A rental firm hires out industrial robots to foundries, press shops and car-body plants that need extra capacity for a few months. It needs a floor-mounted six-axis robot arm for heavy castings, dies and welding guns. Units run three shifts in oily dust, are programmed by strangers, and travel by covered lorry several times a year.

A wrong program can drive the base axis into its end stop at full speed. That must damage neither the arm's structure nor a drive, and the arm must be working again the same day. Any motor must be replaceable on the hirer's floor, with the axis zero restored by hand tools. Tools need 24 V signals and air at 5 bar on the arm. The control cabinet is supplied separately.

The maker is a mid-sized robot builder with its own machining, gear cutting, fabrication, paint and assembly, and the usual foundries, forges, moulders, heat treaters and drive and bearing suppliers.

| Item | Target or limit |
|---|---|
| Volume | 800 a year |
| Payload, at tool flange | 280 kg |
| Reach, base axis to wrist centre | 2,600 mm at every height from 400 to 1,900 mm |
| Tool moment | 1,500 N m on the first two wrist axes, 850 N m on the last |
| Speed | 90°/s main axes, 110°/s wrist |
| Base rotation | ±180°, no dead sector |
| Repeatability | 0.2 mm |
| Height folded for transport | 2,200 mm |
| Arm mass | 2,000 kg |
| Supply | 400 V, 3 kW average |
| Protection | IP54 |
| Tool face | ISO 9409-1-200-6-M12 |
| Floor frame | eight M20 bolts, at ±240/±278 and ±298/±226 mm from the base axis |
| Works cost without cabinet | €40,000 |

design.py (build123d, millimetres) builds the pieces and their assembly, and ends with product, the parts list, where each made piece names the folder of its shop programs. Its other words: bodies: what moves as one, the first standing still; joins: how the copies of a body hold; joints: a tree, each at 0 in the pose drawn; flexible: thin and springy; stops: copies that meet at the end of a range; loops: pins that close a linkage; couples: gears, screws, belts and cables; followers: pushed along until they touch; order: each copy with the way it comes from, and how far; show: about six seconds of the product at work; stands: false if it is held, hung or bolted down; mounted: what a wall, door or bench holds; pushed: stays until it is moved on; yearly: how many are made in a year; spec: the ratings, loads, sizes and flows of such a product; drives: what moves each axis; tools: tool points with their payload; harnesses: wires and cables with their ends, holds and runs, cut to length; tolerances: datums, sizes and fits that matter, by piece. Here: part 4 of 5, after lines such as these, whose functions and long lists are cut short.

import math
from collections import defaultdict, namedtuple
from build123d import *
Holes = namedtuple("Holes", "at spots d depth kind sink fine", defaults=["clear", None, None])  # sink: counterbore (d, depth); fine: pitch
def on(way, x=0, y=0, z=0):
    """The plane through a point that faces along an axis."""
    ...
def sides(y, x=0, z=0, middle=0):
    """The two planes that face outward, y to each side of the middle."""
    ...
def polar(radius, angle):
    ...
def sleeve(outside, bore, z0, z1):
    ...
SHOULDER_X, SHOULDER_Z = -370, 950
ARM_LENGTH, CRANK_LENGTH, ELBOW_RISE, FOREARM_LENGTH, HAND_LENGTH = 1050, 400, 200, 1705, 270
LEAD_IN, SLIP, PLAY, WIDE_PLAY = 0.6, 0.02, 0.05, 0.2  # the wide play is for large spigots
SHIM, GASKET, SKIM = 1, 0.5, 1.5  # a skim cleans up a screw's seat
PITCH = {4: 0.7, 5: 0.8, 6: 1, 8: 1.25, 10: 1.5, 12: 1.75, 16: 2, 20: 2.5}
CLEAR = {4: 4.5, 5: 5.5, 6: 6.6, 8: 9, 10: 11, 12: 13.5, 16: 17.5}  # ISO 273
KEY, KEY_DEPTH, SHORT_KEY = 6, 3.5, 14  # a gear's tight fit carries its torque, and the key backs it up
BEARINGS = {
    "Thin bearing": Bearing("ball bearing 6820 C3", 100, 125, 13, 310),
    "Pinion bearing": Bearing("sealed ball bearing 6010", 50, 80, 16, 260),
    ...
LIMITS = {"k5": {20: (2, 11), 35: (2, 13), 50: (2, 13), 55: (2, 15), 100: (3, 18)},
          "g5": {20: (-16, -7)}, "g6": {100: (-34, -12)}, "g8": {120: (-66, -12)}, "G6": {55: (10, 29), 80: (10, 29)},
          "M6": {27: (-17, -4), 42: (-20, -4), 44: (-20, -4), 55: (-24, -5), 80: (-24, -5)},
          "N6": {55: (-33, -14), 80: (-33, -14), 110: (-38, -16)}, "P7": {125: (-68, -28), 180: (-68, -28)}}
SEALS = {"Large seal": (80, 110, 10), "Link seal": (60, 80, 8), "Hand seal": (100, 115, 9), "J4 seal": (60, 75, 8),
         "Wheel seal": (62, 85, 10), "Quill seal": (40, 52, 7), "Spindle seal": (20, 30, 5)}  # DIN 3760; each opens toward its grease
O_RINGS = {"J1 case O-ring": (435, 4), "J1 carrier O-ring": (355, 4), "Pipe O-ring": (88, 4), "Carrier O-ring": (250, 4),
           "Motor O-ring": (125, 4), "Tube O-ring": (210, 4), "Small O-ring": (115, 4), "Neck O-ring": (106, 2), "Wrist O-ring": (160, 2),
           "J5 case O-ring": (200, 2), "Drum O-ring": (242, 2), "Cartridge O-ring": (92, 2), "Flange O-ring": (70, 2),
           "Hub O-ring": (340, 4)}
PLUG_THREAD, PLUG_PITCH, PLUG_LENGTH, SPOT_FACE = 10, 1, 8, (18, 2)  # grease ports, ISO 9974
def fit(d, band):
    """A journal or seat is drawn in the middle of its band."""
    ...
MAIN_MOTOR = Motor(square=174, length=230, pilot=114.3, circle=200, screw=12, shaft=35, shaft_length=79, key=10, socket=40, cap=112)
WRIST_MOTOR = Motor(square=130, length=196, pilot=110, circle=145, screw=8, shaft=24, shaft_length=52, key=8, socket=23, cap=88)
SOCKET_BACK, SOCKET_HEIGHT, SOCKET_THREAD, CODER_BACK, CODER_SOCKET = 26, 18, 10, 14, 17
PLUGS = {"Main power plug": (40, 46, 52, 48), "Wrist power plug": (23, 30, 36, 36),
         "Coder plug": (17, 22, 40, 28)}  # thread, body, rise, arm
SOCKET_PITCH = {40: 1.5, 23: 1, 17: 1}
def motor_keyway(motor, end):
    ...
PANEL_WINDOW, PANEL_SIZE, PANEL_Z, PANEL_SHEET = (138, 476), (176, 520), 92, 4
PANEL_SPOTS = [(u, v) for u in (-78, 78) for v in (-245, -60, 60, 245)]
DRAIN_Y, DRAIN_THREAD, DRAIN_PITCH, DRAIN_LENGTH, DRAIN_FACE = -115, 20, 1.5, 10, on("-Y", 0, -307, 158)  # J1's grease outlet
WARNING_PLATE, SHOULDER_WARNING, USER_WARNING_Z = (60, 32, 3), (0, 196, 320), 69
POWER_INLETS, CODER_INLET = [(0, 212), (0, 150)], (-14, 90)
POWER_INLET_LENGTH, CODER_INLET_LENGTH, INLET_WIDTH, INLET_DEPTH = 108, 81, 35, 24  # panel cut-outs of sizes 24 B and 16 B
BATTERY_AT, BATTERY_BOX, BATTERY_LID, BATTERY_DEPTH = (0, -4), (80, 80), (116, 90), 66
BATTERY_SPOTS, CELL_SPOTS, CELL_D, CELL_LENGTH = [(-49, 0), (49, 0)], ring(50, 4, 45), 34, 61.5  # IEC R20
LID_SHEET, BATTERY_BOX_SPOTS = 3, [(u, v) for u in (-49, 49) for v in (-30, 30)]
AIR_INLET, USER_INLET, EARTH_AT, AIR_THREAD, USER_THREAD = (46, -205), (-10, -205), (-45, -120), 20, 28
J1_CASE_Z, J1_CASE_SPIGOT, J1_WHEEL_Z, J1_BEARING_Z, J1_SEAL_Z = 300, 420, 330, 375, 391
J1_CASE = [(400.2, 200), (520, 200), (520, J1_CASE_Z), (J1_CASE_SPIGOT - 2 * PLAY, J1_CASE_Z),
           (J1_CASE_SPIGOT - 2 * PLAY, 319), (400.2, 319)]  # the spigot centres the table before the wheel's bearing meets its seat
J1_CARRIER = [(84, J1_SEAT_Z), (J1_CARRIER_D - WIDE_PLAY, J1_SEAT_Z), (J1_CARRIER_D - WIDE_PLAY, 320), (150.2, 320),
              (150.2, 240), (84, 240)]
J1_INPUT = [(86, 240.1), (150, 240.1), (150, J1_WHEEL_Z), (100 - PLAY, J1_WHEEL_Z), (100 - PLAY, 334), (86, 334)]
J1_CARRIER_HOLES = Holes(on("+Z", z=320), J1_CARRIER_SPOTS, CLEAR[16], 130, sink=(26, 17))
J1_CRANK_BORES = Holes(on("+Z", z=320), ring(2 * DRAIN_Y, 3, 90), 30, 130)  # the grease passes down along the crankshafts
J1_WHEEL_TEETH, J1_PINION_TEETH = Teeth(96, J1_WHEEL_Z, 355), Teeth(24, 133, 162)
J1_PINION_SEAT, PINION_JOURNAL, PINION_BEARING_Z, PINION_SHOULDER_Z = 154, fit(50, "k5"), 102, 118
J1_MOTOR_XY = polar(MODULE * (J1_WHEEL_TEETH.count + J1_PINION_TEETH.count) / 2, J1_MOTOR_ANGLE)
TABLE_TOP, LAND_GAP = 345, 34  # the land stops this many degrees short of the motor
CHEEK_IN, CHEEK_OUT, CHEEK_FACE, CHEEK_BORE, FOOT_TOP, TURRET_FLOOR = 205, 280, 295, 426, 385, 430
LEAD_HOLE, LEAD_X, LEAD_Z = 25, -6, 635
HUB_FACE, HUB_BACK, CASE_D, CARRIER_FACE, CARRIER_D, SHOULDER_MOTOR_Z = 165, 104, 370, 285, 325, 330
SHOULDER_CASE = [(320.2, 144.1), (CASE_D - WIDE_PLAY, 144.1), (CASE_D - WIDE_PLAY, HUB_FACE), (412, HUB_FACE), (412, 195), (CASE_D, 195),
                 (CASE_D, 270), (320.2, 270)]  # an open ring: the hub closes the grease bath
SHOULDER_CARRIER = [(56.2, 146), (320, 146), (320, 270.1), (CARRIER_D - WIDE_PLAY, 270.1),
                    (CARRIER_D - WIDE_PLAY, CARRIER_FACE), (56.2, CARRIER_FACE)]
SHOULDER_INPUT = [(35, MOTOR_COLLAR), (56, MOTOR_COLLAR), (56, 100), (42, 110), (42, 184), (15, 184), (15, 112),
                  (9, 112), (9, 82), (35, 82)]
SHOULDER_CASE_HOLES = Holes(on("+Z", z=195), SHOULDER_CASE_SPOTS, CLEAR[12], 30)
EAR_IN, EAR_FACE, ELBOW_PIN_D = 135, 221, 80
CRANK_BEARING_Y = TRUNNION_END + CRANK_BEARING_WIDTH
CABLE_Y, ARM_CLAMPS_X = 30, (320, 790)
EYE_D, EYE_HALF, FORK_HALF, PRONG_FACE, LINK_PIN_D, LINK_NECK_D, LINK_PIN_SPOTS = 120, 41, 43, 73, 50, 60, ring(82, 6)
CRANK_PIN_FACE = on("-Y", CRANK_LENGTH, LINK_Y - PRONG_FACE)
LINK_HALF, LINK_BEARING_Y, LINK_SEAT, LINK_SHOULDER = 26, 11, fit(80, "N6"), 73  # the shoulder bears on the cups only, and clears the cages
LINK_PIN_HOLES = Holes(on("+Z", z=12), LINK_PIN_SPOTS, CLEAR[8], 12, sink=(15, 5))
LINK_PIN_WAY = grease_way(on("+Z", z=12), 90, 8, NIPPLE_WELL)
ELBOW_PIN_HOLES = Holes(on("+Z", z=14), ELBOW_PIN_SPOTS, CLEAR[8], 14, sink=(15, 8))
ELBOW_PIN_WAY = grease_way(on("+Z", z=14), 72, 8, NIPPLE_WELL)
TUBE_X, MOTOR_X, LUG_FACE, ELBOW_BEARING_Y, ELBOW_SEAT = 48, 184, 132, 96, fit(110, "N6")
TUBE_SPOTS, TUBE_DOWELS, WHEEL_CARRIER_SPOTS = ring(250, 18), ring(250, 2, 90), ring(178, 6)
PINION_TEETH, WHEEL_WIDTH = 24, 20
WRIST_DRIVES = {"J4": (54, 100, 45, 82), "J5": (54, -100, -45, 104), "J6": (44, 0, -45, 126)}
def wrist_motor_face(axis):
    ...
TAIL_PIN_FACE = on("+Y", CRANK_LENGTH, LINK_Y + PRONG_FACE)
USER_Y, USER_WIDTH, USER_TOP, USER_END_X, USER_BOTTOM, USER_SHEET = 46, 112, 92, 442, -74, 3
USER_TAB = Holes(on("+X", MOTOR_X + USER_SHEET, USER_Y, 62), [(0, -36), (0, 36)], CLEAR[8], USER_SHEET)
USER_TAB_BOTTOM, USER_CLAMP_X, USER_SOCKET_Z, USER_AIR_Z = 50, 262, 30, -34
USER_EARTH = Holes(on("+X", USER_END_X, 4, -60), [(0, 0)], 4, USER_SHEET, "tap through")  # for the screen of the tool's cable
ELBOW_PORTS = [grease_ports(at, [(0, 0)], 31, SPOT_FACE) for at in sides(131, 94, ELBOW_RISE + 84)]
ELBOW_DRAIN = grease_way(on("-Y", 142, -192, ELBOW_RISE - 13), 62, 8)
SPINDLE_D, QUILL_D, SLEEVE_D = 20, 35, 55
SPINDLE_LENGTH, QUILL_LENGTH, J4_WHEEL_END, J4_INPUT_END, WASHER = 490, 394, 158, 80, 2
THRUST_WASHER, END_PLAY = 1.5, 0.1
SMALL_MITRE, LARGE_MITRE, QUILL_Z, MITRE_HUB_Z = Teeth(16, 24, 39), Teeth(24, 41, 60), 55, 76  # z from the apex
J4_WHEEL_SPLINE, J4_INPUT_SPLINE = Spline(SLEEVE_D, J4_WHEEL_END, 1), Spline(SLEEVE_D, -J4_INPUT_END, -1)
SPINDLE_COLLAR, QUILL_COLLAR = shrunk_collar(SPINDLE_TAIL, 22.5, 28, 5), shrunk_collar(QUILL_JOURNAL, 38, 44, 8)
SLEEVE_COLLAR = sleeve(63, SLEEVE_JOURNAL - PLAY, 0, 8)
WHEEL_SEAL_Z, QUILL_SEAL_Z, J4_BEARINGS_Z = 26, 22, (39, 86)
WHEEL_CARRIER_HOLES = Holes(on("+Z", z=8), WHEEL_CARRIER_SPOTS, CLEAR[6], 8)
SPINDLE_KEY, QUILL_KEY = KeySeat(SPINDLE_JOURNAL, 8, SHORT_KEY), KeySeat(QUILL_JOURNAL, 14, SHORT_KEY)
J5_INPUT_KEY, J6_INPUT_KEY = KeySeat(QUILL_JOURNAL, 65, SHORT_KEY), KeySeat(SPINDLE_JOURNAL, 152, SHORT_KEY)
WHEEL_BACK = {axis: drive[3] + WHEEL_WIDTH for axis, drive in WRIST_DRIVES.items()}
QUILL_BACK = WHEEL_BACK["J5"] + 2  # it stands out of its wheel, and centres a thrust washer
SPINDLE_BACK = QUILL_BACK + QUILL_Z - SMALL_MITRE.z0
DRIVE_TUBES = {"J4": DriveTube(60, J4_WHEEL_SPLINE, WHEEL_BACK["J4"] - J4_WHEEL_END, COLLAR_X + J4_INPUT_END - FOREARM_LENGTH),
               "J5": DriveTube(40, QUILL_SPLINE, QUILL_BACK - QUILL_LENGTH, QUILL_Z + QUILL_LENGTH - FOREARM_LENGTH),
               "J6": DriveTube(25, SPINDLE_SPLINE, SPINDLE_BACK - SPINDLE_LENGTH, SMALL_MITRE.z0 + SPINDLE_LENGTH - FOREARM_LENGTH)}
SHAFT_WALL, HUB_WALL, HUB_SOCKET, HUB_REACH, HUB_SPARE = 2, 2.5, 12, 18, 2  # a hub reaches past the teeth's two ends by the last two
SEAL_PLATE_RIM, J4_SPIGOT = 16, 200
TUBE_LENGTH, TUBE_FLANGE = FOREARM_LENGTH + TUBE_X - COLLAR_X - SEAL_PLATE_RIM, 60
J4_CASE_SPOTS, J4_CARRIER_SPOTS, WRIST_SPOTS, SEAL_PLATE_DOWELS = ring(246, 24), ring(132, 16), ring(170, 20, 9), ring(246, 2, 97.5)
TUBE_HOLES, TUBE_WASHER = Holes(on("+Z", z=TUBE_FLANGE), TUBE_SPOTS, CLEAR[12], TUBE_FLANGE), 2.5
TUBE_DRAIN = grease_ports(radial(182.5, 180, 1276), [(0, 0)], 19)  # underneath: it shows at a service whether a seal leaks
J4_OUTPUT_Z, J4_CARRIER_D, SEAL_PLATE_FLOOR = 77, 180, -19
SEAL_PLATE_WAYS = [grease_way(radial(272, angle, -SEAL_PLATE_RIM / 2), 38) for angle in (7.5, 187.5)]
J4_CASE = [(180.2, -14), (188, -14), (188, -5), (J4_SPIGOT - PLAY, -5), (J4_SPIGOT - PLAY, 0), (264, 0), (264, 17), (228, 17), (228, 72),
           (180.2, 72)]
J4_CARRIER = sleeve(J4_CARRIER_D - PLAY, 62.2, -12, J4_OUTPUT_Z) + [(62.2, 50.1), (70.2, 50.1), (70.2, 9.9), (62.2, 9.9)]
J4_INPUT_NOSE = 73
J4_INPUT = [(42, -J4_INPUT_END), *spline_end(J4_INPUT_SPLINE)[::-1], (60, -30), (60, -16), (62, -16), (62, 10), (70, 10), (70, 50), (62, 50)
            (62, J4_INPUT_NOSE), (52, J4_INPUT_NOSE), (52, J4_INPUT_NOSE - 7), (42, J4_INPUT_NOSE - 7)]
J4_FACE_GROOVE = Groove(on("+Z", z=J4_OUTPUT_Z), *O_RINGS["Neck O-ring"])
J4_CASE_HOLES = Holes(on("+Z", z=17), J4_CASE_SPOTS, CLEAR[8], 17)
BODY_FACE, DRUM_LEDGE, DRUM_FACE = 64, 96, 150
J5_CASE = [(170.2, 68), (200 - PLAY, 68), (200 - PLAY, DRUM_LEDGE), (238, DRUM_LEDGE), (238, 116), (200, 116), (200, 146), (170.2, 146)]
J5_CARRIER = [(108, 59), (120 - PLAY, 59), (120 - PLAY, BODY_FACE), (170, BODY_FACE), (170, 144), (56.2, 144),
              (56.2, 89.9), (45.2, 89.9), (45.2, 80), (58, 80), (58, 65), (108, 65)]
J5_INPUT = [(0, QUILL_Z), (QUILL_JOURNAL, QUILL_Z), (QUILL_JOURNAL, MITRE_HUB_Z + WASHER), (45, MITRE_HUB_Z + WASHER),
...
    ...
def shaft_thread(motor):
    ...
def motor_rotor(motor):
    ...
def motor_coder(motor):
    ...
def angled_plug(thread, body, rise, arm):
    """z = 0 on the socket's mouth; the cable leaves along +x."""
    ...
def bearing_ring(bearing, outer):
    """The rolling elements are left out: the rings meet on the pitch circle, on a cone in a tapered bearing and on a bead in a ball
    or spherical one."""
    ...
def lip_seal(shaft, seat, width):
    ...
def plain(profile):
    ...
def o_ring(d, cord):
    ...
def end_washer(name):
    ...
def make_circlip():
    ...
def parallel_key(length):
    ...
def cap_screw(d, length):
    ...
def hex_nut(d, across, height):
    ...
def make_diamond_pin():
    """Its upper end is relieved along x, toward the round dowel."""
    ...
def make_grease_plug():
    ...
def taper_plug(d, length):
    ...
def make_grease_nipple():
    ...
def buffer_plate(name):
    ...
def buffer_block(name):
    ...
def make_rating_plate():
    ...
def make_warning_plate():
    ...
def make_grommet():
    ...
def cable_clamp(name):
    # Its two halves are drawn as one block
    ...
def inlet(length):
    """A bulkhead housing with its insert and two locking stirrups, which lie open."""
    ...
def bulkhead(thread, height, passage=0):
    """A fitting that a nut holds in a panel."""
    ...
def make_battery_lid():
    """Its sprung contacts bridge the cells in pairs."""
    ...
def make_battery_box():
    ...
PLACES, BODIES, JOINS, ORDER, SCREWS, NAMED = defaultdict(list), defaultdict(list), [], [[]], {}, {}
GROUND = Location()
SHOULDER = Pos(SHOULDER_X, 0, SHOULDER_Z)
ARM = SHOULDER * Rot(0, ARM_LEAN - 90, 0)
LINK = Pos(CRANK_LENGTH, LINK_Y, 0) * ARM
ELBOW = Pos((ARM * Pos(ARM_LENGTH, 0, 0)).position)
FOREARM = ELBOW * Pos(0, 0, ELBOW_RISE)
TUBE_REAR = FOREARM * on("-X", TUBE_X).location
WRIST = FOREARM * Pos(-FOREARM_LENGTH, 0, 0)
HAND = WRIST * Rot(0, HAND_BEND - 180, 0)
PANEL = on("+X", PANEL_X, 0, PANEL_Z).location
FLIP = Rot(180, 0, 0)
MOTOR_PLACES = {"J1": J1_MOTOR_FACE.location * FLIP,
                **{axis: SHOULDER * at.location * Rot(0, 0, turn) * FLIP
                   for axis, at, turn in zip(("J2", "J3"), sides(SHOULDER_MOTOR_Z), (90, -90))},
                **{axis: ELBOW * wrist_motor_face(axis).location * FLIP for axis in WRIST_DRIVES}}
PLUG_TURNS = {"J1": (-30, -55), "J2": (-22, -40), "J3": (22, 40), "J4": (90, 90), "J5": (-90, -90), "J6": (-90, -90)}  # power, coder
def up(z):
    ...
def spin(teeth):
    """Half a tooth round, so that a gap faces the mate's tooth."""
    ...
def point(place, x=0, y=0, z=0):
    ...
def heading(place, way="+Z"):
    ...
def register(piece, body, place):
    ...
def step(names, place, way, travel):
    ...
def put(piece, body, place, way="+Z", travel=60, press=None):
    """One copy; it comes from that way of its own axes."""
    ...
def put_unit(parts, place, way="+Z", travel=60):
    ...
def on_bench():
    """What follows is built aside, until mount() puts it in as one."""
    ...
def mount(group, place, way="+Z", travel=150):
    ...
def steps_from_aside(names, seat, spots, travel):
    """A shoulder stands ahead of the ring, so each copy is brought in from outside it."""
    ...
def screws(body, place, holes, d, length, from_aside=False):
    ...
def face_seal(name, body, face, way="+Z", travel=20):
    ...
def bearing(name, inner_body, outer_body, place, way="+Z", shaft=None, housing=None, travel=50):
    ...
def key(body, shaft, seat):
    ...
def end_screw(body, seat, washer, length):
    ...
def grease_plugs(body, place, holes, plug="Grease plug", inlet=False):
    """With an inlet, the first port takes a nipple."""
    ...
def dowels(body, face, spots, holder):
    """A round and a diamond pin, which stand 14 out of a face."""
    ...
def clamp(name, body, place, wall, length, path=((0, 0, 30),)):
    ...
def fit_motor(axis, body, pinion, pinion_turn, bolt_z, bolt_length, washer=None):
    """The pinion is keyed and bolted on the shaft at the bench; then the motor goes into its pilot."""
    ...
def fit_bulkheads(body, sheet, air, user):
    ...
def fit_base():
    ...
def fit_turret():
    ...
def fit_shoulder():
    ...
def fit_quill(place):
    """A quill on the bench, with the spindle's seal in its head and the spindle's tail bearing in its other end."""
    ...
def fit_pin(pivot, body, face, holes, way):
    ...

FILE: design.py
def fit_elbow():
    forward = {axis: FOREARM * on("-X", x).location for axis, x in WHEEL_BACK.items()}
    spindle, quill_place = (FOREARM * on("-X", x).location for x in (SPINDLE_BACK, QUILL_BACK))
    on_bench()
    housing = put("Elbow housing", "forearm", ELBOW)
    on_bench()
    put("Spindle", "J6 shaft", spindle)
    key("J6 shaft", spindle, SPINDLE_KEY)
    put("J6 wheel", "J6 shaft", forward["J6"], "-Z", press="Spindle-1")
    bearing("Quill bearing", "J6 shaft", "forearm", forward["J6"] * up(-14), "-Z", shaft="J6 wheel-1")
    put("Large thrust washer", "J6 shaft", forward["J6"] * up(WHEEL_WIDTH), travel=SPINDLE_LENGTH)
    quill = fit_quill(quill_place)
    put("Seal sleeve", "J5 shaft", forward["J4"] * up(WHEEL_WIDTH), "-Z", 80, press=quill)
    put("Large needle bearing inner ring", "J5 shaft", forward["J4"], "-Z", press=quill)
    put("Large thrust washer", "J5 shaft", forward["J5"] * up(WHEEL_WIDTH), "-Z")
    key("J5 shaft", quill_place, QUILL_KEY)
    put("J5 wheel", "J5 shaft", forward["J5"], "-Z", press=quill)
    mount("rear quill", spindle, travel=SPINDLE_LENGTH)
    put("Spindle collar", "J6 shaft", quill_place * up(QUILL_LENGTH + END_PLAY), travel=90, press="Spindle-1")
    mount("wheel stack", spindle)
    face_seal("Wrist O-ring", "forearm", TUBE_REAR, travel=400)
    rear, front = (forward["J4"] * up(z) for z in J4_BEARINGS_Z)
    on_bench()
    carrier = put("Wheel carrier", "forearm", TUBE_REAR)
    bearing("J4 shaft bearing", "J4 shaft", "forearm", rear, "-Z", shaft="J4 wheel-1", housing=carrier)
    put("Wheel seal", "forearm", forward["J4"] * up(WHEEL_SEAL_Z), "-Z", press=carrier)
    wheel = put("J4 wheel", "J4 shaft", forward["J4"], "-Z", J4_WHEEL_END)
    put("Quill seal", "J4 shaft", forward["J4"] * up(QUILL_SEAL_Z), "-Z", press=wheel)
    put("Large needle bearing outer ring", "J4 shaft", forward["J4"], "-Z", press=wheel)
    bearing("J4 shaft bearing", "J4 shaft", "forearm", front, shaft=wheel, housing=carrier, travel=80)
    put("Sleeve collar", "J4 shaft", front * up(BEARINGS["J4 shaft bearing"].width), travel=70, press=wheel)
    mount("J4 wheel", spindle, travel=SPINDLE_LENGTH)
    bearing("Quill tail bearing", "J5 shaft", "J4 shaft", forward["J4"] * up(J4_WHEEL_END - 5), shaft=quill, housing=wheel, travel=300)
    put("Quill collar", "J5 shaft", forward["J4"] * up(J4_WHEEL_END), travel=300, press=quill)
    screws("forearm", TUBE_REAR, WHEEL_CARRIER_HOLES, 6, 20)
    dowels("forearm", TUBE_REAR, TUBE_DOWELS, housing)
    for at in sides(ELBOW_BEARING_Y):
        bearing("Elbow bearing", "lower arm", "forearm", ELBOW * at.location, housing=housing)
        put("Large seal", "forearm", ELBOW * at.location * up(26), press=housing)
    for holes, inlet in zip(ELBOW_PORTS, (True, False)):
        grease_plugs("forearm", ELBOW, holes, inlet=inlet)
    grease_plugs("forearm", ELBOW, ELBOW_DRAIN[0], "Taper plug")
    tube = put("Forearm tube", "forearm", TUBE_REAR, travel=400)
    grease_plugs("forearm", TUBE_REAR, TUBE_DRAIN, "Taper plug")
    seat = TUBE_REAR * TUBE_HOLES.at.location
    steps_from_aside([register("Tube washer", "forearm", seat * Pos(*spot)) for spot in TUBE_SPOTS], seat, TUBE_SPOTS, 100)
    screws("forearm", TUBE_REAR * up(TUBE_WASHER), TUBE_HOLES, 12, 80, from_aside=True)
    dowels("forearm", TUBE_REAR * up(TUBE_LENGTH), SEAL_PLATE_DOWELS, tube)
    mount("forearm", ARM, "+X", 300)
    for at in sides(EAR_FACE, ARM_LENGTH):
        fit_pin("Elbow", "lower arm", ARM * at.location, ELBOW_PIN_HOLES, ELBOW_PIN_WAY)


def fit_link():
    on_bench()
    link = put("Rear link", "link", LINK)
    for x, body, far_side in ((0, "crank", "+Y"), (ARM_LENGTH, "forearm", "-Y")):
        for at in sides(0, x):
            bearing("Link bearing", body, "link", LINK * at.location * up(LINK_BEARING_Y), housing=link)
            put("Link seal", "link", LINK * at.location * up(EYE_HALF - 9), press=link)
        put("Link spacer", body, LINK * on(far_side, x).location)
    mount("rear link", GROUND, "+X", 200)
    for body, place in (("crank", SHOULDER * CRANK_PIN_FACE.location), ("forearm", ELBOW * TAIL_PIN_FACE.location)):
        fit_pin("Link", body, place, LINK_PIN_HOLES, LINK_PIN_WAY)


def fit_forearm():
    for axis in reversed(DRIVE_TUBES):
        body, hub = f"{axis} shaft", hub_length(axis)
        start = FOREARM * on("-X", DRIVE_TUBES[axis].rear + hub - HUB_SPARE).location
        on_bench()
        tube = put(f"{axis} drive tube", body, start * up(hub))
        for end in (start, start * up(drive_tube_sizes(axis)[1] + 2 * hub) * FLIP):
            JOINS.append([put(f"{axis} drive hub", body, end, "-Z"), tube, "weld"])
        mount(f"{axis} drive shaft", start, travel=TUBE_LENGTH)
    collar = TUBE_REAR * up(TUBE_LENGTH + SEAL_PLATE_RIM)
    on_bench()
    plate = put("J4 seal plate", "forearm", collar)
    put("J4 seal", "forearm", collar * up(SEAL_PLATE_FLOOR) * FLIP, "-Z", press=plate)
    face_seal("Tube O-ring", "forearm", collar)
    for port, _ in SEAL_PLATE_WAYS:
        grease_plugs("forearm", collar, port, "Taper plug")
    mount("J4 seal plate", collar)
    on_bench()
    *_, hollow = put_unit({"J4 reducer case": "forearm", "J4 reducer carrier": "wrist", "J4 reducer input": "J4 shaft"}, collar)
    put("Quill seal", "J4 shaft", collar * up(J4_INPUT_NOSE) * FLIP, "-Z", press=hollow)
    mount("J4 reducer", collar)
    screws("forearm", collar, J4_CASE_HOLES, 8, 50)
    on_bench()
    user_plate = put("User plate", "forearm", ELBOW)
    warning = ELBOW * on("+X", USER_END_X, USER_Y, USER_WARNING_Z).location * Rot(0, 0, -90)
    JOINS.append([put("Warning plate", "forearm", warning, travel=10), user_plate, "glue"])
    NAMED["elbow clamp"] = clamp("Arm clamp", "forearm", ELBOW * on("-Z", USER_CLAMP_X, CABLE_Y, USER_TOP - USER_SHEET).location,
                                 USER_SHEET, 16)
    fit_bulkheads("forearm", USER_SHEET, *(ELBOW * on("+X", USER_END_X, USER_Y, z).location for z in (USER_AIR_Z, USER_SOCKET_Z)))
    screws("forearm", ELBOW, USER_EARTH, 4, 8)
    mount("user plate", GROUND, "+X", 60)
    screws("forearm", ELBOW, USER_TAB, 8, 16)
    for axis in WRIST_DRIVES:
        _, angle, plugs, _ = WRIST_DRIVES[axis]
        face_seal("Small O-ring", "forearm", ELBOW * wrist_motor_face(axis).location)
        fit_motor(axis, "forearm", f"{axis} pinion", Rot(0, 0, plugs - angle) * spin(PINION_TEETH), WRIST_MOTOR.shaft_length + 1, 20,
                  "End washer")


def fit_wrist():
    rear = WRIST * on("+X").location
    quill_place, spindle_place = rear * up(QUILL_Z), rear * up(SMALL_MITRE.z0)
    face_seal("Neck O-ring", "wrist", rear * up(ADAPTER_BACK) * FLIP)
    on_bench()
    adapter = put("Wrist adapter", "wrist", rear)
    quill = fit_quill(quill_place)
    bearing("Quill bearing", "J5 shaft", "wrist", rear * up(MITRE_HUB_Z + WASHER), "-Z", quill, adapter)
    put("Quill washer", "J5 shaft", rear * up(MITRE_HUB_Z), "-Z")
    key("J5 shaft", quill_place, QUILL_KEY)
    gear = put("Large mitre gear", "J5 shaft", rear, "-Z", press=quill)
    on_bench()  # the bearing is pressed on the bare spindle to a gauge, and then by its outer ring into the gear
    spindle = put("Spindle", "J6 shaft", spindle_place)
    bearing("Spindle bearing", "J6 shaft", "J5 shaft", rear * up(LARGE_MITRE.z0), "-Z", spindle, gear)
    mount("front spindle", rear, "-Z", SPINDLE_LENGTH)
    mount("front quill", rear, "-Z", SPINDLE_LENGTH)
    bearing("Quill bearing", "J5 shaft", "wrist", rear * up(222), "+Z", quill, adapter, 230)
    put("Seal sleeve", "J5 shaft", rear * up(232), travel=220, press=quill)
    put("Small thrust washer", "J6 shaft", rear * up(SMALL_MITRE.z1), "-Z")
    key("J6 shaft", spindle_place, SPINDLE_KEY)
    put("Small mitre gear", "J6 shaft", rear, "-Z", press=spindle)
    put("Spindle collar", "J6 shaft", quill_place * up(QUILL_LENGTH + END_PLAY), travel=90, press=spindle)
    mount("wrist adapter", rear, "-Z", 290)
    screws("wrist", rear, ADAPTER_HOLES[0], 10, 30)
    face_seal("Neck O-ring", "wrist", rear * up(NECK_FACE), "-Z", 220)
    put("Wrist body", "wrist", WRIST, "-X", 220)
    screws("wrist", WRIST, WRIST_HOLES, 10, 30, from_aside=True)
    face_seal("Cartridge O-ring", "wrist", WRIST * CARTRIDGE_GROOVE.at.location)
    for holes in BODY_PORTS:
        grease_plugs("wrist", WRIST, holes, "Taper plug")


def fit_cartridge(body, turning, seat):
    """It is built and preloaded at the bench, and goes in and out whole."""
    on_bench()
    shaft = put("Cross shaft", turning, seat)
    key(turning, seat, CROSS_KEYS[0])
    put("Small mitre gear", turning, seat, travel=90, press=shaft)
    put("Small thrust washer", turning, seat * up(SMALL_MITRE.z1), travel=80)
    on_bench()  # the first bearing is pressed into the bare cartridge, and then by its inner ring on to the shaft
    cartridge = put("Cartridge", body, seat)
    bearing("Cross bearing", turning, body, seat * up(41), "-Z", shaft, cartridge)
    mount(f"{body} cartridge", seat, travel=80)
    put("Cross spacer", turning, seat)
    bearing("Cross bearing", turning, body, seat * up(80), "+Z", shaft, cartridge)
    key(turning, seat, CROSS_KEYS[1])
    put("Cross gear", turning, seat, press=shaft)
    end_screw(turning, seat * up(CROSS_SEAT_Z), "End washer", 20)
    mount(turning, seat)
    screws(body, seat, CARTRIDGE_HOLES, 6, 40)


def fit_hand():
    hand = register("Hand housing", "hand", HAND)
    step([hand], GROUND, "+Z", 300)
    drum, nose, gears = (HAND * on(way).location for way in ("+Y", "+X", "-Y"))
    carrier = WRIST * on("+Y").location
    shaft = carrier * spin(LARGE_MITRE.count)
    face_seal("J5 case O-ring", "hand", drum * up(DRUM_LEDGE), travel=70)
    on_bench()
    step([register("J5 reducer case", "hand", carrier), register("J5 reducer carrier", "wrist", carrier),
          register("J5 reducer input", "J5 input", shaft)], drum, "+Z", 60)
    face_seal("Wrist O-ring", "wrist", carrier * J5_FACE_GROOVE.at.location, travel=40)
    put("Quill washer", "J5 input", shaft * up(MITRE_HUB_Z), "-Z")
    key("J5 input", shaft, J5_INPUT_KEY)
    put("Large mitre gear", "J5 input", shaft, "-Z", press="J5 reducer input-1")
    mount("J5 reducer", drum)
    screws("wrist", carrier, J5_CARRIER_HOLES, 10, 85)
    screws("hand", drum, J5_CASE_HOLES, 8, 35)
    cover = drum * up(DRUM_FACE)
    face_seal("Drum O-ring", "hand", cover)
    put("Drum cover", "hand", cover)
    screws("hand", cover, DRUM_COVER_HOLES[0], 8, 20)
    grease_plugs("hand", cover, DRUM_COVER_HOLES[1])
    put("Hand seal", "hand", gears * up(HAND_SEAL_Z + SEALS["Hand seal"][2]) * FLIP, "-Z", 70, press=hand)
    bearing("Thin bearing", "wrist", "hand", gears * up(HAND_BEARING_Z), housing=hand)
    for body, turning, seat in (("wrist", "first cross shaft", WRIST * FIRST_CARTRIDGE.location),
                                ("hand", "second cross shaft", HAND * on("-Y", CROSS_X).location)):
        fit_cartridge(body, turning, seat)
    put("Gear cover gasket", "hand", gears * up(GEAR_FACE))
    cover = gears * up(GEAR_FACE + GASKET)
    put("Gear cover", "hand", cover)
    screws("hand", cover, COVER_HOLES, 6, 20)
    grease_plugs("hand", cover, COVER_PLUGS)
    shaft = nose * spin(SMALL_MITRE.count)
    face_seal("Wrist O-ring", "hand", nose * up(NOSE_FACE))
    on_bench()
    step([register("J6 reducer case", "hand", nose), register("J6 reducer carrier", "flange", nose),
          register("J6 reducer input", "J6 input", shaft)], nose, "+Z", 60)
    put("Small thrust washer", "J6 input", shaft * up(CROSS_X + SMALL_MITRE.z1), "-Z")
    key("J6 input", shaft, J6_INPUT_KEY)
    put("Small mitre gear", "J6 input", shaft * up(CROSS_X), "-Z", press="J6 reducer input-1")
    mount("J6 reducer", nose)
    screws("hand", nose, J6_CASE_HOLES, 8, 30)
    face_seal("Flange O-ring", "flange", nose * up(J6_OUTPUT_Z))
    put("Tool flange", "flange", nose)
    screws("flange", nose, FLANGE_HOLES[0], 10, 30)
    grease_plugs("flange", nose, FLANGE_PORT, "Taper plug")
    for (port, _), inlet in zip(NOSE_WAYS, (True, False)):
        grease_plugs("hand", HAND, port, "Taper plug", inlet)


def fit_panel():
    face = PANEL * up(PANEL_SHEET)
    on_bench()
    put("Connector panel", "base", PANEL)
    for name, length, spots in (("Power inlet", POWER_INLET_LENGTH, POWER_INLETS), ("Coder inlet", CODER_INLET_LENGTH, [CODER_INLET])):
        for spot in spots:
            put(name, "base", face * Pos(*spot))
            screws("base", face, Holes(on("+Z", z=4), inlet_spots(length, *spot), CLEAR[4], 0), 4, 8)
    box = face * Pos(*BATTERY_AT)
    put("Battery box", "base", box)
    screws("base", box, BATTERY_BOX_HOLES, 4, 8)
    for spot in CELL_SPOTS:
        put("Cell", "base", box * Pos(*spot, 10 - CELL_LENGTH), travel=70)
    put("Battery lid", "base", box * up(10))
    screws("base", box * up(LID_SHEET), LID_THREADS, 4, 12)
    fit_bulkheads("base", PANEL_SHEET, face * Pos(*AIR_INLET), face * Pos(*USER_INLET))
    screws("base", PANEL * Pos(*EARTH_AT), Holes(on("-Z"), [(0, 0)], CLEAR[8], 0), 8, 25)
    NAMED["earth stud"] = BODIES["base"][-1]
    put("Earth washer", "base", face * Pos(*EARTH_AT), travel=25)
    for z in (1, 7.8):  # the washer bites through the paint; the cabinet's lead goes between the nuts
        put("Earth nut", "base", face * Pos(*EARTH_AT, z), travel=25)
    mount("connector panel", PANEL, travel=80)
    screws("base", face, Holes(on("+Z"), PANEL_SPOTS, CLEAR[6], 0), 6, 16)


def fit_plugs():
    for axis, place in MOTOR_PLACES.items():
        size, motor, body = ("Wrist", WRIST_MOTOR, "forearm") if axis in WRIST_DRIVES else ("Main", MAIN_MOTOR, "turret")
        stator, *_, coder = NAMED[f"{axis} motor"]
        sockets = (("power", f"{size} power plug", power_socket(motor), stator, "M23 6" if size == "Wrist" else "M40 6"),
                   ("coder", "Coder plug", coder_socket(motor), coder, "M17 8"))
        for (end, piece, socket, unit, kind), turn in zip(sockets, PLUG_TURNS[axis]):
            seat = place * socket.location * Rot(0, 0, turn)
            _, _, rise, arm = PLUGS[piece]
            NAMED[f"{axis} {end}"] = {"on": unit, "drawn": put(piece, body, seat, travel=15), "by": kind,
                                      "at": point(seat, arm, 0, rise), "out": heading(seat, "+X")}


for stage in (fit_base, fit_turret, fit_shoulder, fit_elbow, fit_link, fit_forearm, fit_wrist, fit_hand, fit_panel, fit_plugs):
    stage()


def copies(piece, shape):
    return [place * shape for place in PLACES[piece]]


if __name__ == "__main__":
    assembly = Compound(children=[
        *copies("Base", make_base()),  # Base
        *copies("Harness hanger", make_harness_hanger()),  # Harness hanger
        *copies("Trunk clamp", cable_clamp("Trunk clamp")),  # Trunk clamp
        *copies("Stop block", make_stop_block()),  # Stop block
        *copies("Stop lever", make_stop_lever()),  # Stop lever
        *copies("Stop pin", make_stop_pin()),  # Stop pin
        *copies("Rating plate", make_rating_plate()),  # Rating plate
        *copies("Warning plate", make_warning_plate()),  # Warning plate
        *copies("Pipe O-ring", o_ring(*O_RINGS["Pipe O-ring"])),  # Pipe O-ring
        *copies("J1 carrier O-ring", o_ring(*O_RINGS["J1 carrier O-ring"])),  # J1 carrier O-ring
        *copies("Cable pipe", make_cable_pipe()),  # Cable pipe
        *copies("J1 reducer carrier", turned_part(J1_CARRIER, J1_RACES, J1_CARRIER_HOLES, J1_CRANK_BORES)),  # J1 reducer carrier
        *copies("J1 reducer case", reducer_case(J1_CASE, J1_RACES, J1_CASE_THREADS)),  # J1 reducer case
        *copies("J1 reducer input", turned_part(J1_INPUT, J1_INPUT_THREADS)),  # J1 reducer input
        *copies("J1 wheel", make_j1_wheel()),  # J1 wheel
        *copies("Thin bearing inner ring", bearing_ring(BEARINGS["Thin bearing"], outer=False)),  # Thin bearing inner ring

        *copies("Thin bearing outer ring", bearing_ring(BEARINGS["Thin bearing"], outer=True)),  # Thin bearing outer ring
        *copies("Table", make_table()),  # Table
        *copies("Stop dog", make_stop_dog()),  # Stop dog
        *copies("J1 case O-ring", o_ring(*O_RINGS["J1 case O-ring"])),  # J1 case O-ring
        *copies("Grease plug", make_grease_plug()),  # Grease plug
        *copies("Grease nipple", make_grease_nipple()),  # Grease nipple
        *copies("Taper plug", taper_plug(PLUG_THREAD, PLUG_LENGTH)),  # Taper plug
        *copies("Drain plug", taper_plug(DRAIN_THREAD, DRAIN_LENGTH)),  # Drain plug
        *copies("Large seal", lip_seal(*SEALS["Large seal"])),  # Large seal
        *copies("Harness post", make_harness_post()),  # Harness post
        *copies("Arm clamp", cable_clamp("Arm clamp")),  # Arm clamp
        *copies("Motor O-ring", o_ring(*O_RINGS["Motor O-ring"])),  # Motor O-ring
        *copies("Dowel", plain(sleeve(12, 0, 0, 30))),  # Dowel
        *copies("Diamond pin", make_diamond_pin()),  # Diamond pin
        *copies("Turret", make_turret()),  # Turret
        *copies("Main motor stator", motor_stator(MAIN_MOTOR)),  # Main motor stator
        *copies("Main motor rotor", motor_rotor(MAIN_MOTOR)),  # Main motor rotor
        *copies("Main motor brake", plain(brake_profile(MAIN_MOTOR))),  # Main motor brake
        *copies("Main motor encoder", motor_coder(MAIN_MOTOR)),  # Main motor encoder
        *copies("J1 pinion", make_j1_pinion()),  # J1 pinion
        *copies("Pinion bearing inner ring", bearing_ring(BEARINGS["Pinion bearing"], outer=False)),  # Pinion bearing inner ring
        *copies("Pinion bearing outer ring", bearing_ring(BEARINGS["Pinion bearing"], outer=True)),  # Pinion bearing outer ring
        *copies("Circlip", make_circlip()),  # Circlip
        *copies("Large end washer", end_washer("Large end washer")),  # Large end washer
        *copies("End washer", end_washer("End washer")),  # End washer
        *copies("Buffer", buffer_block("Buffer")),  # Buffer
        *copies("Buffer plate", buffer_plate("Buffer")),  # Buffer plate
        *copies("Tall buffer", buffer_block("Tall buffer")),  # Tall buffer
        *copies("Tall buffer plate", buffer_plate("Tall buffer")),  # Tall buffer plate
        *copies("Deep buffer", buffer_block("Deep buffer")),  # Deep buffer
        *copies("Deep buffer plate", buffer_plate("Deep buffer")),  # Deep buffer plate
        *copies("Grommet", make_grommet()),  # Grommet
        *copies("Lower arm", make_lower_arm()),  # Lower arm
        *copies("Cable guard", make_cable_guard()),  # Cable guard
        *copies("Arm cover", make_arm_cover()),  # Arm cover
        *copies("Window cover", make_window_cover()),  # Window cover
        *copies("Crank bearing inner ring", bearing_ring(BEARINGS["Crank bearing"], outer=False)),  # Crank bearing inner ring
        *copies("Crank bearing outer ring", bearing_ring(BEARINGS["Crank bearing"], outer=True)),  # Crank bearing outer ring
        *copies("Crank", make_crank()),  # Crank
        *copies("Hub O-ring", o_ring(*O_RINGS["Hub O-ring"])),  # Hub O-ring
        *copies("Shoulder reducer case", reducer_case(SHOULDER_CASE, SHOULDER_RACES, SHOULDER_CASE_HOLES, SHOULDER_GEARING)),  # Shoulder reducer case
        *copies("Shoulder reducer carrier", turned_part(SHOULDER_CARRIER, SHOULDER_RACES, SHOULDER_THREADS)),  # Shoulder reducer carrier
        *copies("Shoulder plate", make_shoulder_plate()),  # Shoulder plate
        *copies("Carrier O-ring", o_ring(*O_RINGS["Carrier O-ring"])),  # Carrier O-ring
        *copies("Shoulder reducer input gear", turned_part(SHOULDER_INPUT, motor_keyway(MAIN_MOTOR, MAIN_MOTOR.shaft_length))),  # Shoulder reducer input gear
        *copies("Elbow housing", make_elbow_housing()),  # Elbow housing
        *copies("Quill bearing inner ring", bearing_ring(BEARINGS["Quill bearing"], outer=False)),  # Quill bearing inner ring
        *copies("Quill bearing outer ring", bearing_ring(BEARINGS["Quill bearing"], outer=True)),  # Quill bearing outer ring
        *copies("Spindle", make_spindle()),  # Spindle
        *copies("Short key", parallel_key(SHORT_KEY)),  # Short key
        *copies("J6 wheel", make_j6_wheel()),  # J6 wheel
        *copies("Large thrust washer", plain(sleeve(65, 35.2, 0, THRUST_WASHER))),  # Large thrust washer
        *copies("Quill", make_quill()),  # Quill
        *copies("Spindle tail bearing inner ring", bearing_ring(BEARINGS["Spindle tail bearing"], outer=False)),  # Spindle tail bearing inner ring
        *copies("Spindle tail bearing outer ring", bearing_ring(BEARINGS["Spindle tail bearing"], outer=True)),  # Spindle tail bearing outer ring
        *copies("Spindle seal", lip_seal(*SEALS["Spindle seal"])),  # Spindle seal
        *copies("Seal sleeve", make_seal_sleeve()),  # Seal sleeve
        *copies("J5 wheel", make_j5_wheel()),  # J5 wheel
        *copies("Spindle collar", make_spindle_collar()),  # Spindle collar
        *copies("J4 wheel", make_j4_wheel()),  # J4 wheel
        *copies("Large needle bearing inner ring", bearing_ring(BEARINGS["Large needle bearing"], outer=False)),  # Large needle bearing inner ring
        *copies("Large needle bearing outer ring", bearing_ring(BEARINGS["Large needle bearing"], outer=True)),  # Large needle bearing outer ring
        *copies("J4 shaft bearing inner ring", bearing_ring(BEARINGS["J4 shaft bearing"], outer=False)),  # J4 shaft bearing inner ring
        *copies("J4 shaft bearing outer ring", bearing_ring(BEARINGS["J4 shaft bearing"], outer=True)),  # J4 shaft bearing outer ring
        *copies("Quill tail bearing inner ring", bearing_ring(BEARINGS["Quill tail bearing"], outer=False)),  # Quill tail bearing inner ring
        *copies("Quill tail bearing outer ring", bearing_ring(BEARINGS["Quill tail bearing"], outer=True)),  # Quill tail bearing outer ring
        *copies("Wheel carrier", make_wheel_carrier()),  # Wheel carrier
        *copies("Wheel seal", lip_seal(*SEALS["Wheel seal"])),  # Wheel seal
        *copies("Sleeve collar", make_sleeve_collar()),  # Sleeve collar
        *copies("Elbow bearing inner ring", bearing_ring(BEARINGS["Elbow bearing"], outer=False)),  # Elbow bearing inner ring
        *copies("Elbow bearing outer ring", bearing_ring(BEARINGS["Elbow bearing"], outer=True)),  # Elbow bearing outer ring
        *copies("Forearm tube", make_forearm_tube()),  # Forearm tube
        *copies("Tube washer", plain(sleeve(24, 13, 0, TUBE_WASHER))),  # Tube washer
        *copies("Tube O-ring", o_ring(*O_RINGS["Tube O-ring"])),  # Tube O-ring
        *copies("Elbow shim", make_elbow_shim()),  # Elbow shim
        *copies("Elbow pin", make_elbow_pin()),  # Elbow pin
        *copies("Rear link", make_rear_link()),  # Rear link
        *copies("Link bearing inner ring", bearing_ring(BEARINGS["Link bearing"], outer=False)),  # Link bearing inner ring
        *copies("Link bearing outer ring", bearing_ring(BEARINGS["Link bearing"], outer=True)),  # Link bearing outer ring
        *copies("Link seal", lip_seal(*SEALS["Link seal"])),  # Link seal
        *copies("Link spacer", make_link_spacer()),  # Link spacer
        *copies("Link shim", make_link_shim()),  # Link shim
        *copies("Link pin", make_link_pin()),  # Link pin
        *copies("J6 drive tube", make_j6_drive_tube()),  # J6 drive tube
        *copies("J5 drive tube", make_j5_drive_tube()),  # J5 drive tube
        *copies("J4 drive tube", make_j4_drive_tube()),  # J4 drive tube
        *copies("J6 drive hub", make_j6_drive_hub()),  # J6 drive hub
        *copies("J5 drive hub", make_j5_drive_hub()),  # J5 drive hub
        *copies("J4 drive hub", make_j4_drive_hub()),  # J4 drive hub
        *copies("J4 seal plate", make_j4_seal_plate()),  # J4 seal plate
        *copies("J4 seal", lip_seal(*SEALS["J4 seal"])),  # J4 seal
        *copies("Quill seal", lip_seal(*SEALS["Quill seal"])),  # Quill seal
        *copies("J4 reducer case", reducer_case(J4_CASE, J4_RACES, J4_CASE_HOLES)),  # J4 reducer case
        *copies("J4 reducer carrier", turned_part(J4_CARRIER, J4_RACES, J4_THREADS, J4_FACE_GROOVE)),  # J4 reducer carrier
        *copies("J4 reducer input", turned_part(J4_INPUT, J4_INPUT_SPLINE)),  # J4 reducer input
        *copies("User plate", make_user_plate()),  # User plate
        *copies("Air port", bulkhead(AIR_THREAD, 14, passage=6.5)),  # Air port
        *copies("Air port nut", hex_nut(AIR_THREAD, 24, 5)),  # Air port nut
        *copies("User socket", bulkhead(USER_THREAD, 18)),  # User socket
        *copies("User socket nut", hex_nut(USER_THREAD, 32, 5)),  # User socket nut
        *copies("Small O-ring", o_ring(*O_RINGS["Small O-ring"])),  # Small O-ring
        *copies("Wrist motor stator", motor_stator(WRIST_MOTOR)),  # Wrist motor stator
        *copies("Wrist motor rotor", motor_rotor(WRIST_MOTOR)),  # Wrist motor rotor
        *copies("Wrist motor brake", plain(brake_profile(WRIST_MOTOR))),  # Wrist motor brake
        *copies("Wrist motor encoder", motor_coder(WRIST_MOTOR)),  # Wrist motor encoder
        *copies("J4 pinion", make_j4_pinion()),  # J4 pinion
        *copies("J5 pinion", make_j5_pinion()),  # J5 pinion
        *copies("J6 pinion", make_j6_pinion()),  # J6 pinion
        *copies("Neck O-ring", o_ring(*O_RINGS["Neck O-ring"])),  # Neck O-ring
        *copies("Wrist adapter", make_wrist_adapter()),  # Wrist adapter
        *copies("Large mitre gear", make_large_mitre_gear()),  # Large mitre gear
        *copies("Spindle bearing inner ring", bearing_ring(BEARINGS["Spindle bearing"], outer=False)),  # Spindle bearing inner ring
        *copies("Spindle bearing outer ring", bearing_ring(BEARINGS["Spindle bearing"], outer=True)),  # Spindle bearing outer ring
        *copies("Quill washer", plain(sleeve(45, 35.1, 0, WASHER))),  # Quill washer
        *copies("Quill collar", make_quill_collar()),  # Quill collar
        *copies("Small thrust washer", plain(sleeve(28, 20.1, 0, WASHER))),  # Small thrust washer
        *copies("Small mitre gear", make_small_mitre_gear()),  # Small mitre gear
        *copies("Wrist body", make_wrist_body()),  # Wrist body
        *copies("Cartridge O-ring", o_ring(*O_RINGS["Cartridge O-ring"])),  # Cartridge O-ring
        *copies("Hand housing", make_hand_housing()),  # Hand housing
        *copies("J5 case O-ring", o_ring(*O_RINGS["J5 case O-ring"])),  # J5 case O-ring
        *copies("J5 reducer case", reducer_case(J5_CASE, J5_RACES, J5_CASE_HOLES, J5_GEARING)),  # J5 reducer case
        *copies("J5 reducer carrier", turned_part(J5_CARRIER, J5_RACES, J5_CARRIER_HOLES, J5_FACE_GROOVE)),  # J5 reducer carrier
        *copies("J5 reducer input", turned_part(J5_INPUT, J5_INPUT_KEY)),  # J5 reducer input
        *copies("Wrist O-ring", o_ring(*O_RINGS["Wrist O-ring"])),  # Wrist O-ring
        *copies("Drum O-ring", o_ring(*O_RINGS["Drum O-ring"])),  # Drum O-ring
        *copies("Drum cover", make_drum_cover()),  # Drum cover
        *copies("Hand seal", lip_seal(*SEALS["Hand seal"])),  # Hand seal
        *copies("Cartridge", make_cartridge()),  # Cartridge
        *copies("Cross bearing inner ring", bearing_ring(BEARINGS["Cross bearing"], outer=False)),  # Cross bearing inner ring
        *copies("Cross bearing outer ring", bearing_ring(BEARINGS["Cross bearing"], outer=True)),  # Cross bearing outer ring
        *copies("Cross shaft", make_cross_shaft()),  # Cross shaft
        *copies("Cross spacer", make_cross_spacer()),  # Cross spacer
        *copies("Cross gear", make_cross_gear()),  # Cross gear
        *copies("Gear cover gasket", make_gear_cover_gasket()),  # Gear cover gasket
        *copies("Gear cover", make_gear_cover()),  # Gear cover
        *copies("J6 reducer case", reducer_case(J6_CASE, J6_RACES, J6_CASE_HOLES)),  # J6 reducer case
        *copies("J6 reducer carrier", turned_part(J6_CARRIER, J6_RACES, J6_THREADS, J6_FACE_GROOVE)),  # J6 reducer carrier
        *copies("J6 reducer input", turned_part(J6_INPUT, J6_INPUT_KEY)),  # J6 reducer input
        *copies("Flange O-ring", o_ring(*O_RINGS["Flange O-ring"])),  # Flange O-ring
        *copies("Tool flange", make_tool_flange()),  # Tool flange
        *copies("Connector panel", make_connector_panel()),  # Connector panel
        *copies("Power inlet", inlet(POWER_INLET_LENGTH)),  # Power inlet
        *copies("Coder inlet", inlet(CODER_INLET_LENGTH)),  # Coder inlet
        *copies("Battery box", make_battery_box()),  # Battery box
        *copies("Cell", plain(sleeve(CELL_D, 0, 0, CELL_LENGTH))),  # Cell
        *copies("Battery lid", make_battery_lid()),  # Battery lid
        *copies("Earth washer", plain(sleeve(15, 8.4, 0, 1))),  # Earth washer
        *copies("Earth nut", hex_nut(8, 13, 6.8)),  # Earth nut
        *copies("Main power plug", angled_plug(*PLUGS["Main power plug"])),  # Main power plug
        *copies("Coder plug", angled_plug(*PLUGS["Coder plug"])),  # Coder plug
        *copies("Wrist power plug", angled_plug(*PLUGS["Wrist power plug"])),  # Wrist power plug
        *copies("Screw M4x8", cap_screw(4, 8)),  # Screw M4x8
        *copies("Screw M4x12", cap_screw(4, 12)),  # Screw M4x12
        *copies("Screw M6x12, thread lock", cap_screw(6, 12)),  # Screw M6x12, thread lock
        *copies("Screw M6x16, thread lock", cap_screw(6, 16)),  # Screw M6x16, thread lock
        *copies("Screw M6x20", cap_screw(6, 20)),  # Screw M6x20
        *copies("Screw M6x25, thread lock", cap_screw(6, 25)),  # Screw M6x25, thread lock
        *copies("Screw M6x40, thread lock", cap_screw(6, 40)),  # Screw M6x40, thread lock
        *copies("Screw M8x16, thread lock", cap_screw(8, 16)),  # Screw M8x16, thread lock
        *copies("Screw M8x20, thread lock", cap_screw(8, 20)),  # Screw M8x20, thread lock
        *copies("Screw M8x25", cap_screw(8, 25)),  # Screw M8x25
        *copies("Screw M8x30", cap_screw(8, 30)),  # Screw M8x30
        *copies("Screw M8x35", cap_screw(8, 35)),  # Screw M8x35
        *copies("Screw M8x40, thread lock", cap_screw(8, 40)),  # Screw M8x40, thread lock
        *copies("Screw M8x50, thread lock", cap_screw(8, 50)),  # Screw M8x50, thread lock
        *copies("Screw M8x100, thread lock", cap_screw(8, 100)),  # Screw M8x100, thread lock
        *copies("Screw M10x12", cap_screw(10, 12)),  # Screw M10x12
        *copies("Screw M10x30", cap_screw(10, 30)),  # Screw M10x30
        *copies("Screw M10x85", cap_screw(10, 85)),  # Screw M10x85
        *copies("Screw M12x35", cap_screw(12, 35)),  # Screw M12x35
        *copies("Screw M12x50", cap_screw(12, 50)),  # Screw M12x50
        *copies("Screw M12x55", cap_screw(12, 55)),  # Screw M12x55
        *copies("Screw M12x80", cap_screw(12, 80)),  # Screw M12x80
        *copies("Screw M16x35, thread lock", cap_screw(16, 35)),  # Screw M16x35, thread lock
        *copies("Screw M16x50", cap_screw(16, 50)),  # Screw M16x50
        *copies("Screw M16x65", cap_screw(16, 65)),  # Screw M16x65
        *copies("Screw M16x110", cap_screw(16, 110)),  # Screw M16x110
        *copies("Screw M16x140", cap_screw(16, 140)),  # Screw M16x140
    ])


# ================================================================ the product
WHITE, GREY, BLACK, RED, BLACKENED = "#e4e5dc paint", "#484a46 paint", "#161616 paint", "#b51d17 plastic", "blackened steel"
# The elbow housing is austempered before it is machined (EN 1564, grade 800-10), since its tail needs 450 MPa yield; this gives 500
IRON, ALLOY = "ductile iron", "aluminium A356"  # the foundry delivers the aluminium solution treated and aged (T6)
BEVEL_STEEL, SHAFT_STEEL, SHEET_STEEL = "case-hardening steel 16MnCr5", "alloy steel 42CrMo4", "mild steel S235"


def made(material, finish, *names):
    return {name: {"folder": name.lower().replace(" ", "_"), "material": material, "finish": finish} for name in names}


def bought(what, grams, finish="steel", *threads, material="steel"):
    return {"bought": what, "grams": grams, "finish": finish, "material": material, **({"threads": list(threads)} if threads else {})}


def thread(male, d, pitch, at, depth):
    return {"male": male, "d": d, "pitch": pitch, "from": point(at), "to": point(at, z=-depth)}


def tapped(holes):
    return [thread(False, holes.d, PITCH[holes.d], holes.at.location * Pos(*spot), holes.depth) for spot in holes.spots]


def motor_pieces(size, motor, what, grams):
    return {f"{size} motor stator": bought(what, grams[0], BLACK,
            thread(True, motor.socket, SOCKET_PITCH[motor.socket], power_socket(motor).location, SOCKET_THREAD)),
            f"{size} motor rotor": bought(what, grams[1], "steel", *tapped(shaft_thread(motor))),
            f"{size} motor brake": bought(what, grams[2]),
            f"{size} motor encoder": bought(what, grams[3], RED, thread(True, CODER_SOCKET, 1, coder_socket(motor).location, SOCKET_THREAD),
                                            material="PBT-GF30")}


def hinge(name, parent, child, place, way, span=None, **more):
    return {"name": name, "type": "hinge", "on": parent, "moves": child, "at": point(place), "axis": heading(place, way),
            **({"range": span} if span else {}), **more}


def couple(follows, drive, ratio, *between, **more):
    return {"follows": follows, "drive": drive, "ratio": ratio, "between": list(between), **more}


# Reducer's ratio, gear pairs before it, its lasting and its starting torque in N m at 10 rpm, the axis's degrees a second.
Gearing = namedtuple("Gearing", "ratio pairs rated peak speed")
GEARING = {"J1": Gearing(50, 1, 4900, 12250, 110), "J2": Gearing(228, 0, 8000, 20000, 105), "J3": Gearing(228, 0, 8000, 20000, 100),
           "J4": Gearing(81, 1, 1800, 4000, 125), "J5": Gearing(80, 2, 1800, 4000, 125), "J6": Gearing(57, 4, 960, 2100, 205)}
MAIN_TORQUE, WRIST_TORQUE, REDUCER_EFFICIENCY, PAIR_EFFICIENCY = (40, 115), (12, 46), 0.86, 0.98  # motors: lasting at a stand, peak
# A winding that reaches 4,000 rpm on 400 V gives 1.6 N m an ampere. The motors hold their lasting torque up to the speed of their rated
# power; top speed under full load, 15 kW at J2 and J3, is for the second or so that a move takes.
TORQUE_CONSTANT = 1.6
RATIO = {axis: gearing.ratio for axis, gearing in GEARING.items()}
FIRST_STAGE = {"J1": J1_WHEEL_TEETH.count / J1_PINION_TEETH.count, "J2": 1, "J3": 1,
               **{axis: drive[0] / PINION_TEETH for axis, drive in WRIST_DRIVES.items()}}
REDUCERS = {name: f"{kind} reducer, {GEARING[axis].rated} N m, {RATIO[axis]}:1, with main bearings, seal and input"
            for name, axis, kind in (("J1", "J1", "hollow cycloidal"), ("Shoulder", "J2", "cycloidal"), ("J4", "J4", "hollow cycloidal"),
                                     ("J5", "J5", "cycloidal"), ("J6", "J6", "cycloidal"))}
BATTERY_HOLDER = "panel battery holder for four D cells in series, with contact lid, leads and 0.5 A fuse"


def drive(axis, **more):
    """What the motor gives through its gearing, or what the reducer bears if that is less."""
    ratio, pairs, *limits, speed = GEARING[axis]
    gain = FIRST_STAGE[axis] * ratio * REDUCER_EFFICIENCY * PAIR_EFFICIENCY ** pairs
    rated, peak = (min(limit, int(gain * torque)) for limit, torque in zip(limits, WRIST_TORQUE if axis in WRIST_DRIVES else MAIN_TORQUE))
    return {"joint": axis, "by": NAMED[f"{axis} motor"][:2], "rated": rated, "peak": peak, "speed": speed, "brake": True, **more}


def band_size(d, band):
    """A band that lies off the nominal size is given from the size as drawn."""
    if d not in LIMITS.get(band, ()):
        return {"d": d, "size": band}
    return {"d": fit(d, band), "size": [round(d + limit / 1000 - fit(d, band), 3) for limit in LIMITS[band][d]]}


def seats(*rows, datums=(), in_line=None):
    """Rows of diameter, ISO 286 band, and a point on the axis inside each seat; in_line: the zone that holds the axes of a pair."""
    return {**({"datums": [list(at) for at in datums]} if datums else {}),
            "features": [{"at": list(at), **band_size(d, band), **({"position": in_line} if in_line and len(places) > 1 else {})}
                         for d, band, *places in rows for at in places]}


BEARING_SEATS = {
    "Table": seats((125 + SLIP, "H7", (0, 0, J1_BEARING_Z + 5)), (80, "G6", (*J1_MOTOR_XY, 380))),  # both slide over their outer rings
    "J1 wheel": seats((100, "k5", (0, 0, J1_BEARING_Z + 5))),
    "J1 pinion": seats((50, "k5", (0, 0, PINION_BEARING_Z + 8))),
    "Turret": seats((CHEEK_BORE, "H7", *[(SHOULDER_X, side * (CHEEK_FACE - 8), SHOULDER_Z) for side in (1, -1)]),
                    datums=[(*polar(250, -90), TABLE_TOP)], in_line=0.05),
    "Lower arm": seats((120, "g8", (0, CRANK_BEARING_Y - 5, 0)), (ELBOW_PIN_D, "H7", *[(ARM_LENGTH, side * 180, 0) for side in (1, -1)]),
                       datums=[(0, HUB_FACE, 205), (0, HUB_FACE - 10, CASE_D / 2)], in_line=0.05),
    "Crank": seats((180, "P7", (0, CRANK_BEARING_Y - 5, 0))),
    "Rear link": seats((80, "N6", *[(x, side * (LINK_BEARING_Y + 5), 0) for x in (0, ARM_LENGTH) for side in (1, -1)])),
    "Elbow housing": seats((110, "N6", *[(0, side * (ELBOW_BEARING_Y + 5), 0) for side in (1, -1)]), (55, "G6", (155, 0, ELBOW_RISE))),
    "J4 wheel": seats((55, "N6", (0, 0, 10)), (44, "M6", (0, 0, J4_WHEEL_END - 2)), (SLEEVE_D, "k5", (0, 0, 78))),
    "J6 wheel": seats((QUILL_D, "k5", (0, 0, -9))),
    "Wheel carrier": seats((80, "M6", (0, 0, -9), (0, 0, 38)), in_line=0.02),
    "Quill": seats((QUILL_D, "k5", (0, 0, 100)), (27, "M6", (0, 0, QUILL_LENGTH - 2))),
    "Spindle": seats((SPINDLE_D, "k5", (0, 0, 25)), (SPINDLE_D, "g5", (0, 0, 400))),
    **{name: seats((profile[0][0], "H7", (0, 0, 3)))
       for name, profile in (("Quill collar", QUILL_COLLAR), ("Spindle collar", SPINDLE_COLLAR), ("Sleeve collar", SLEEVE_COLLAR))},
    "Cross shaft": seats((SPINDLE_D, "k5", (0, 0, 66))),
    "Large mitre gear": seats((42, "M6", (0, 0, 47))),
    "Wrist adapter": seats((55, "M6", (0, 0, 83), (0, 0, 227)), in_line=0.02),
    "Tool flange": seats((FLANGE_D, "h8", (0, 0, 265)), (FLANGE_RECESS, "H7", (0, 0, 265))),
    "Cartridge": seats((42, "M6", (0, 0, 47), (0, 0, 86)), (100, "g6", (0, 0, 84))),
    "Hand housing": seats((125, "P7", (0, -HAND_BEARING_Z - 5, 0))),
}


# The controller, with its amplifiers, contactors and stop circuit, stands in a cabinet of its own; the wiring starts at the base's panel.
#   Rail                          Source                      Reaches                   By
#   400 V, 25 A each, 72 A peak   J1-J3 amplifiers            J1-J3 motors              power inlet 1, single cores of 10 mm2
#   400 V, 7.5 A each, 29 A peak  J4-J6 amplifiers            J4-J6 motors              power inlet 2, single cores of 2.5 mm2
#   90 V, 0.4 A each              brake outputs, cut by stop  the six brakes            a pair of 0.5 mm2 in each motor's plug
#   5 V, 0.3 A each               axis card, serial inputs    the six encoders          coder inlet, screened 4 x 0.25 mm2
#   6 V, 0.01 A each              four cells in the panel     the encoders' counters    two splices, and a pair to each encoder's plug
#   24 V, 1 A                     tool inputs and outputs     user socket at the elbow  twice screened 6 x 0.25 mm2
#   air, 5 bar                    the shop's main             air port at the elbow     hose
#   earth                         the cabinet                 motors and base           green-yellow cores, stud on the panel
# J1's 185 degrees twist the 625 mm that hang on its axis, by 296 degrees a metre. There the lines lie untied in a soft sleeve, and fill
# a fifth of the pipe: the single cores bear 740 degrees a metre and more, the encoder cables 378, the user cables 329.
def panel_end(at, depth, **more):
    return {"at": point(PANEL, *at, PANEL_SHEET - depth), "out": [-1, 0, 0], **more}


def elbow_end(z, **more):
    return {"at": point(ELBOW, USER_END_X - 16, USER_Y, z), "out": [-1, 0, 0], **more}


def screened(d, start, end, cores):
    """Cores are rows of net, pin at the start, pin at the end, colour and amps."""
    return {"kind": f"{len(cores)}x0.25 screened torsion robot cable", "d": d, "from": start, "to": end,
            "cores": [[net, str(first), str(second), colour, amps] for net, first, second, colour, amps in cores]}


def motor_wires(k, axis):
    inlet, size, (torque, _) = ("wrist power", 2.5, WRIST_TORQUE) if axis in WRIST_DRIVES else ("main power", 10, MAIN_TORQUE)
    cores = [*((f"{axis} {phase}", size, colour, torque / TORQUE_CONSTANT) for phase, colour in zip("UVW", ("brown", "black", "grey"))),
             ("PE", size, "green-yellow", 0), (f"{axis} brake +", 0.5, "red", 0.4), (f"{axis} brake -", 0.5, "blue", 0.4)]
    return [[net, f"{inlet}.{6 * (k % 3) + pin}", f"{axis} power.{pin}", f"{mm2} mm2 PTFE flex 600 V {colour}", amps]
            for pin, (net, mm2, colour, amps) in enumerate(cores, 1)]


def battery_wires(pole, net, splice, colour):
    return [[net, f"battery.{pole}", f"{splice}.1", f"0.5 mm2 {colour}", 0.06],
            *([net, f"{splice}.1", f"{axis} coder.{4 + pole}", f"0.25 mm2 PTFE flex {colour}", 0.01] for axis in MOTOR_PLACES)]


def coder_cable(k, axis):
    cores = [("+5V", "red", 0.3), ("0V", "black", 0.3), (f"{axis} data +", "white", 0.02), (f"{axis} data -", "brown", 0.02)]
    return screened(5.3, "coders", f"{axis} coder", [(net, 4 * k + pin, pin, *rest) for pin, (net, *rest) in enumerate(cores, 1)])


def user_cable(k, supply, signal):
    cores = [(supply, "brown", 1), *((f"{signal} {n}", colour, 0.2) for n, colour in enumerate(("white", "green", "yellow", "grey", "pink"), 1))]
    return screened(6.1, "user in", "user out", [(net, pin, pin, *rest) for pin, (net, *rest) in enumerate(cores, 6 * k + 1)])


def sleeved(*via):
    return {"via": list(via), "cover": "sleeve"}


def motor_lead(axis, start, length, power, coder, way):
    fork = f"{axis} fork"
    return [sleeved(start, length, *way, fork), sleeved(fork, power, f"{axis} power"), sleeved(fork, coder, f"{axis} coder")]


def shoulder_lead(axis, side, length, low_way):
    """It crosses the turret under the sweep of the link, and rises along the cheek."""
    way = [*low_way, [LEAD_X, side * 160, 570], *([LEAD_X, side * y, LEAD_Z] for y in (205, 260)), [-30, side * 325, 672], [-115, side * 356, 780]]
    return motor_lead(axis, "lead clamp", length, 202, 252, way)


def wrist_lead(axis, length, power, coder, way):
    return motor_lead(axis, "elbow clamp", length, power, coder, [point(ELBOW, *p) for p in way])


HARNESSES = [{
    "name": "Arm",
    "after": "Tool flange-1",
    "ends": {
        **{name: panel_end(at, INLET_DEPTH, on="Connector panel-1", drawn=copy, by="heavy-duty", amps=amps, keyed="coding pins")
           for name, at, copy, amps in (("main power", POWER_INLETS[0], "Power inlet-1", 40),
                                        ("wrist power", POWER_INLETS[1], "Power inlet-2", 40),
                                        ("coders", CODER_INLET, "Coder inlet-1", 10))},
        "battery": panel_end(BATTERY_AT, BATTERY_DEPTH - 10, on="Battery box-1", by="lead"),
        **{name: {"by": "splice", "at": at, "along": [-1, 0, -0.3]} for name, at in (("plus", [422, 4, 84]), ("minus", [375, 7, 64]))},
        "earth": {"on": NAMED["earth stud"], "by": "ring M8", "at": point(PANEL, *EARTH_AT), "out": [0, 0, 1], "row": [-1, 0, 0]},
        "user in": panel_end(USER_INLET, 16, on="User socket-2", by="solder"),
        "air in": panel_end(AIR_INLET, 16, on="Air port-2", by="fitting"),
        "user out": elbow_end(USER_SOCKET_Z, on="User socket-1", by="solder"),
        "air out": elbow_end(USER_AIR_Z, on="Air port-1", by="fitting"),
        **{f"{axis} {end}": {**NAMED[f"{axis} {end}"], "fitted_in_place": True, "keyed": "by the length of its branch"}
           for axis in MOTOR_PLACES for end in ("power", "coder")},
    },

    "holds": {
        **{name: hold for name, hold in NAMED.items() if name.endswith("clamp")},
        "J1 fork": {"at": [140, -45, 545], "along": [0.4, 0, 0.9]},
        **{f"{axis} fork": {"at": [-225, side * 360, 825], "along": [-1, side * 0.15, 0]} for axis, side in (("J2", 1), ("J3", -1))},
        **{f"{axis} fork": {"at": point(ELBOW, 372, side * 215, 150), "along": [0, side * 0.5, 0.87]}
           for axis, side in (("J4", -1), ("J5", 1))},
        "J6 fork": {"at": point(ELBOW, 305, 195, 255), "along": [0.4, -0.4, 0.8]},
    },
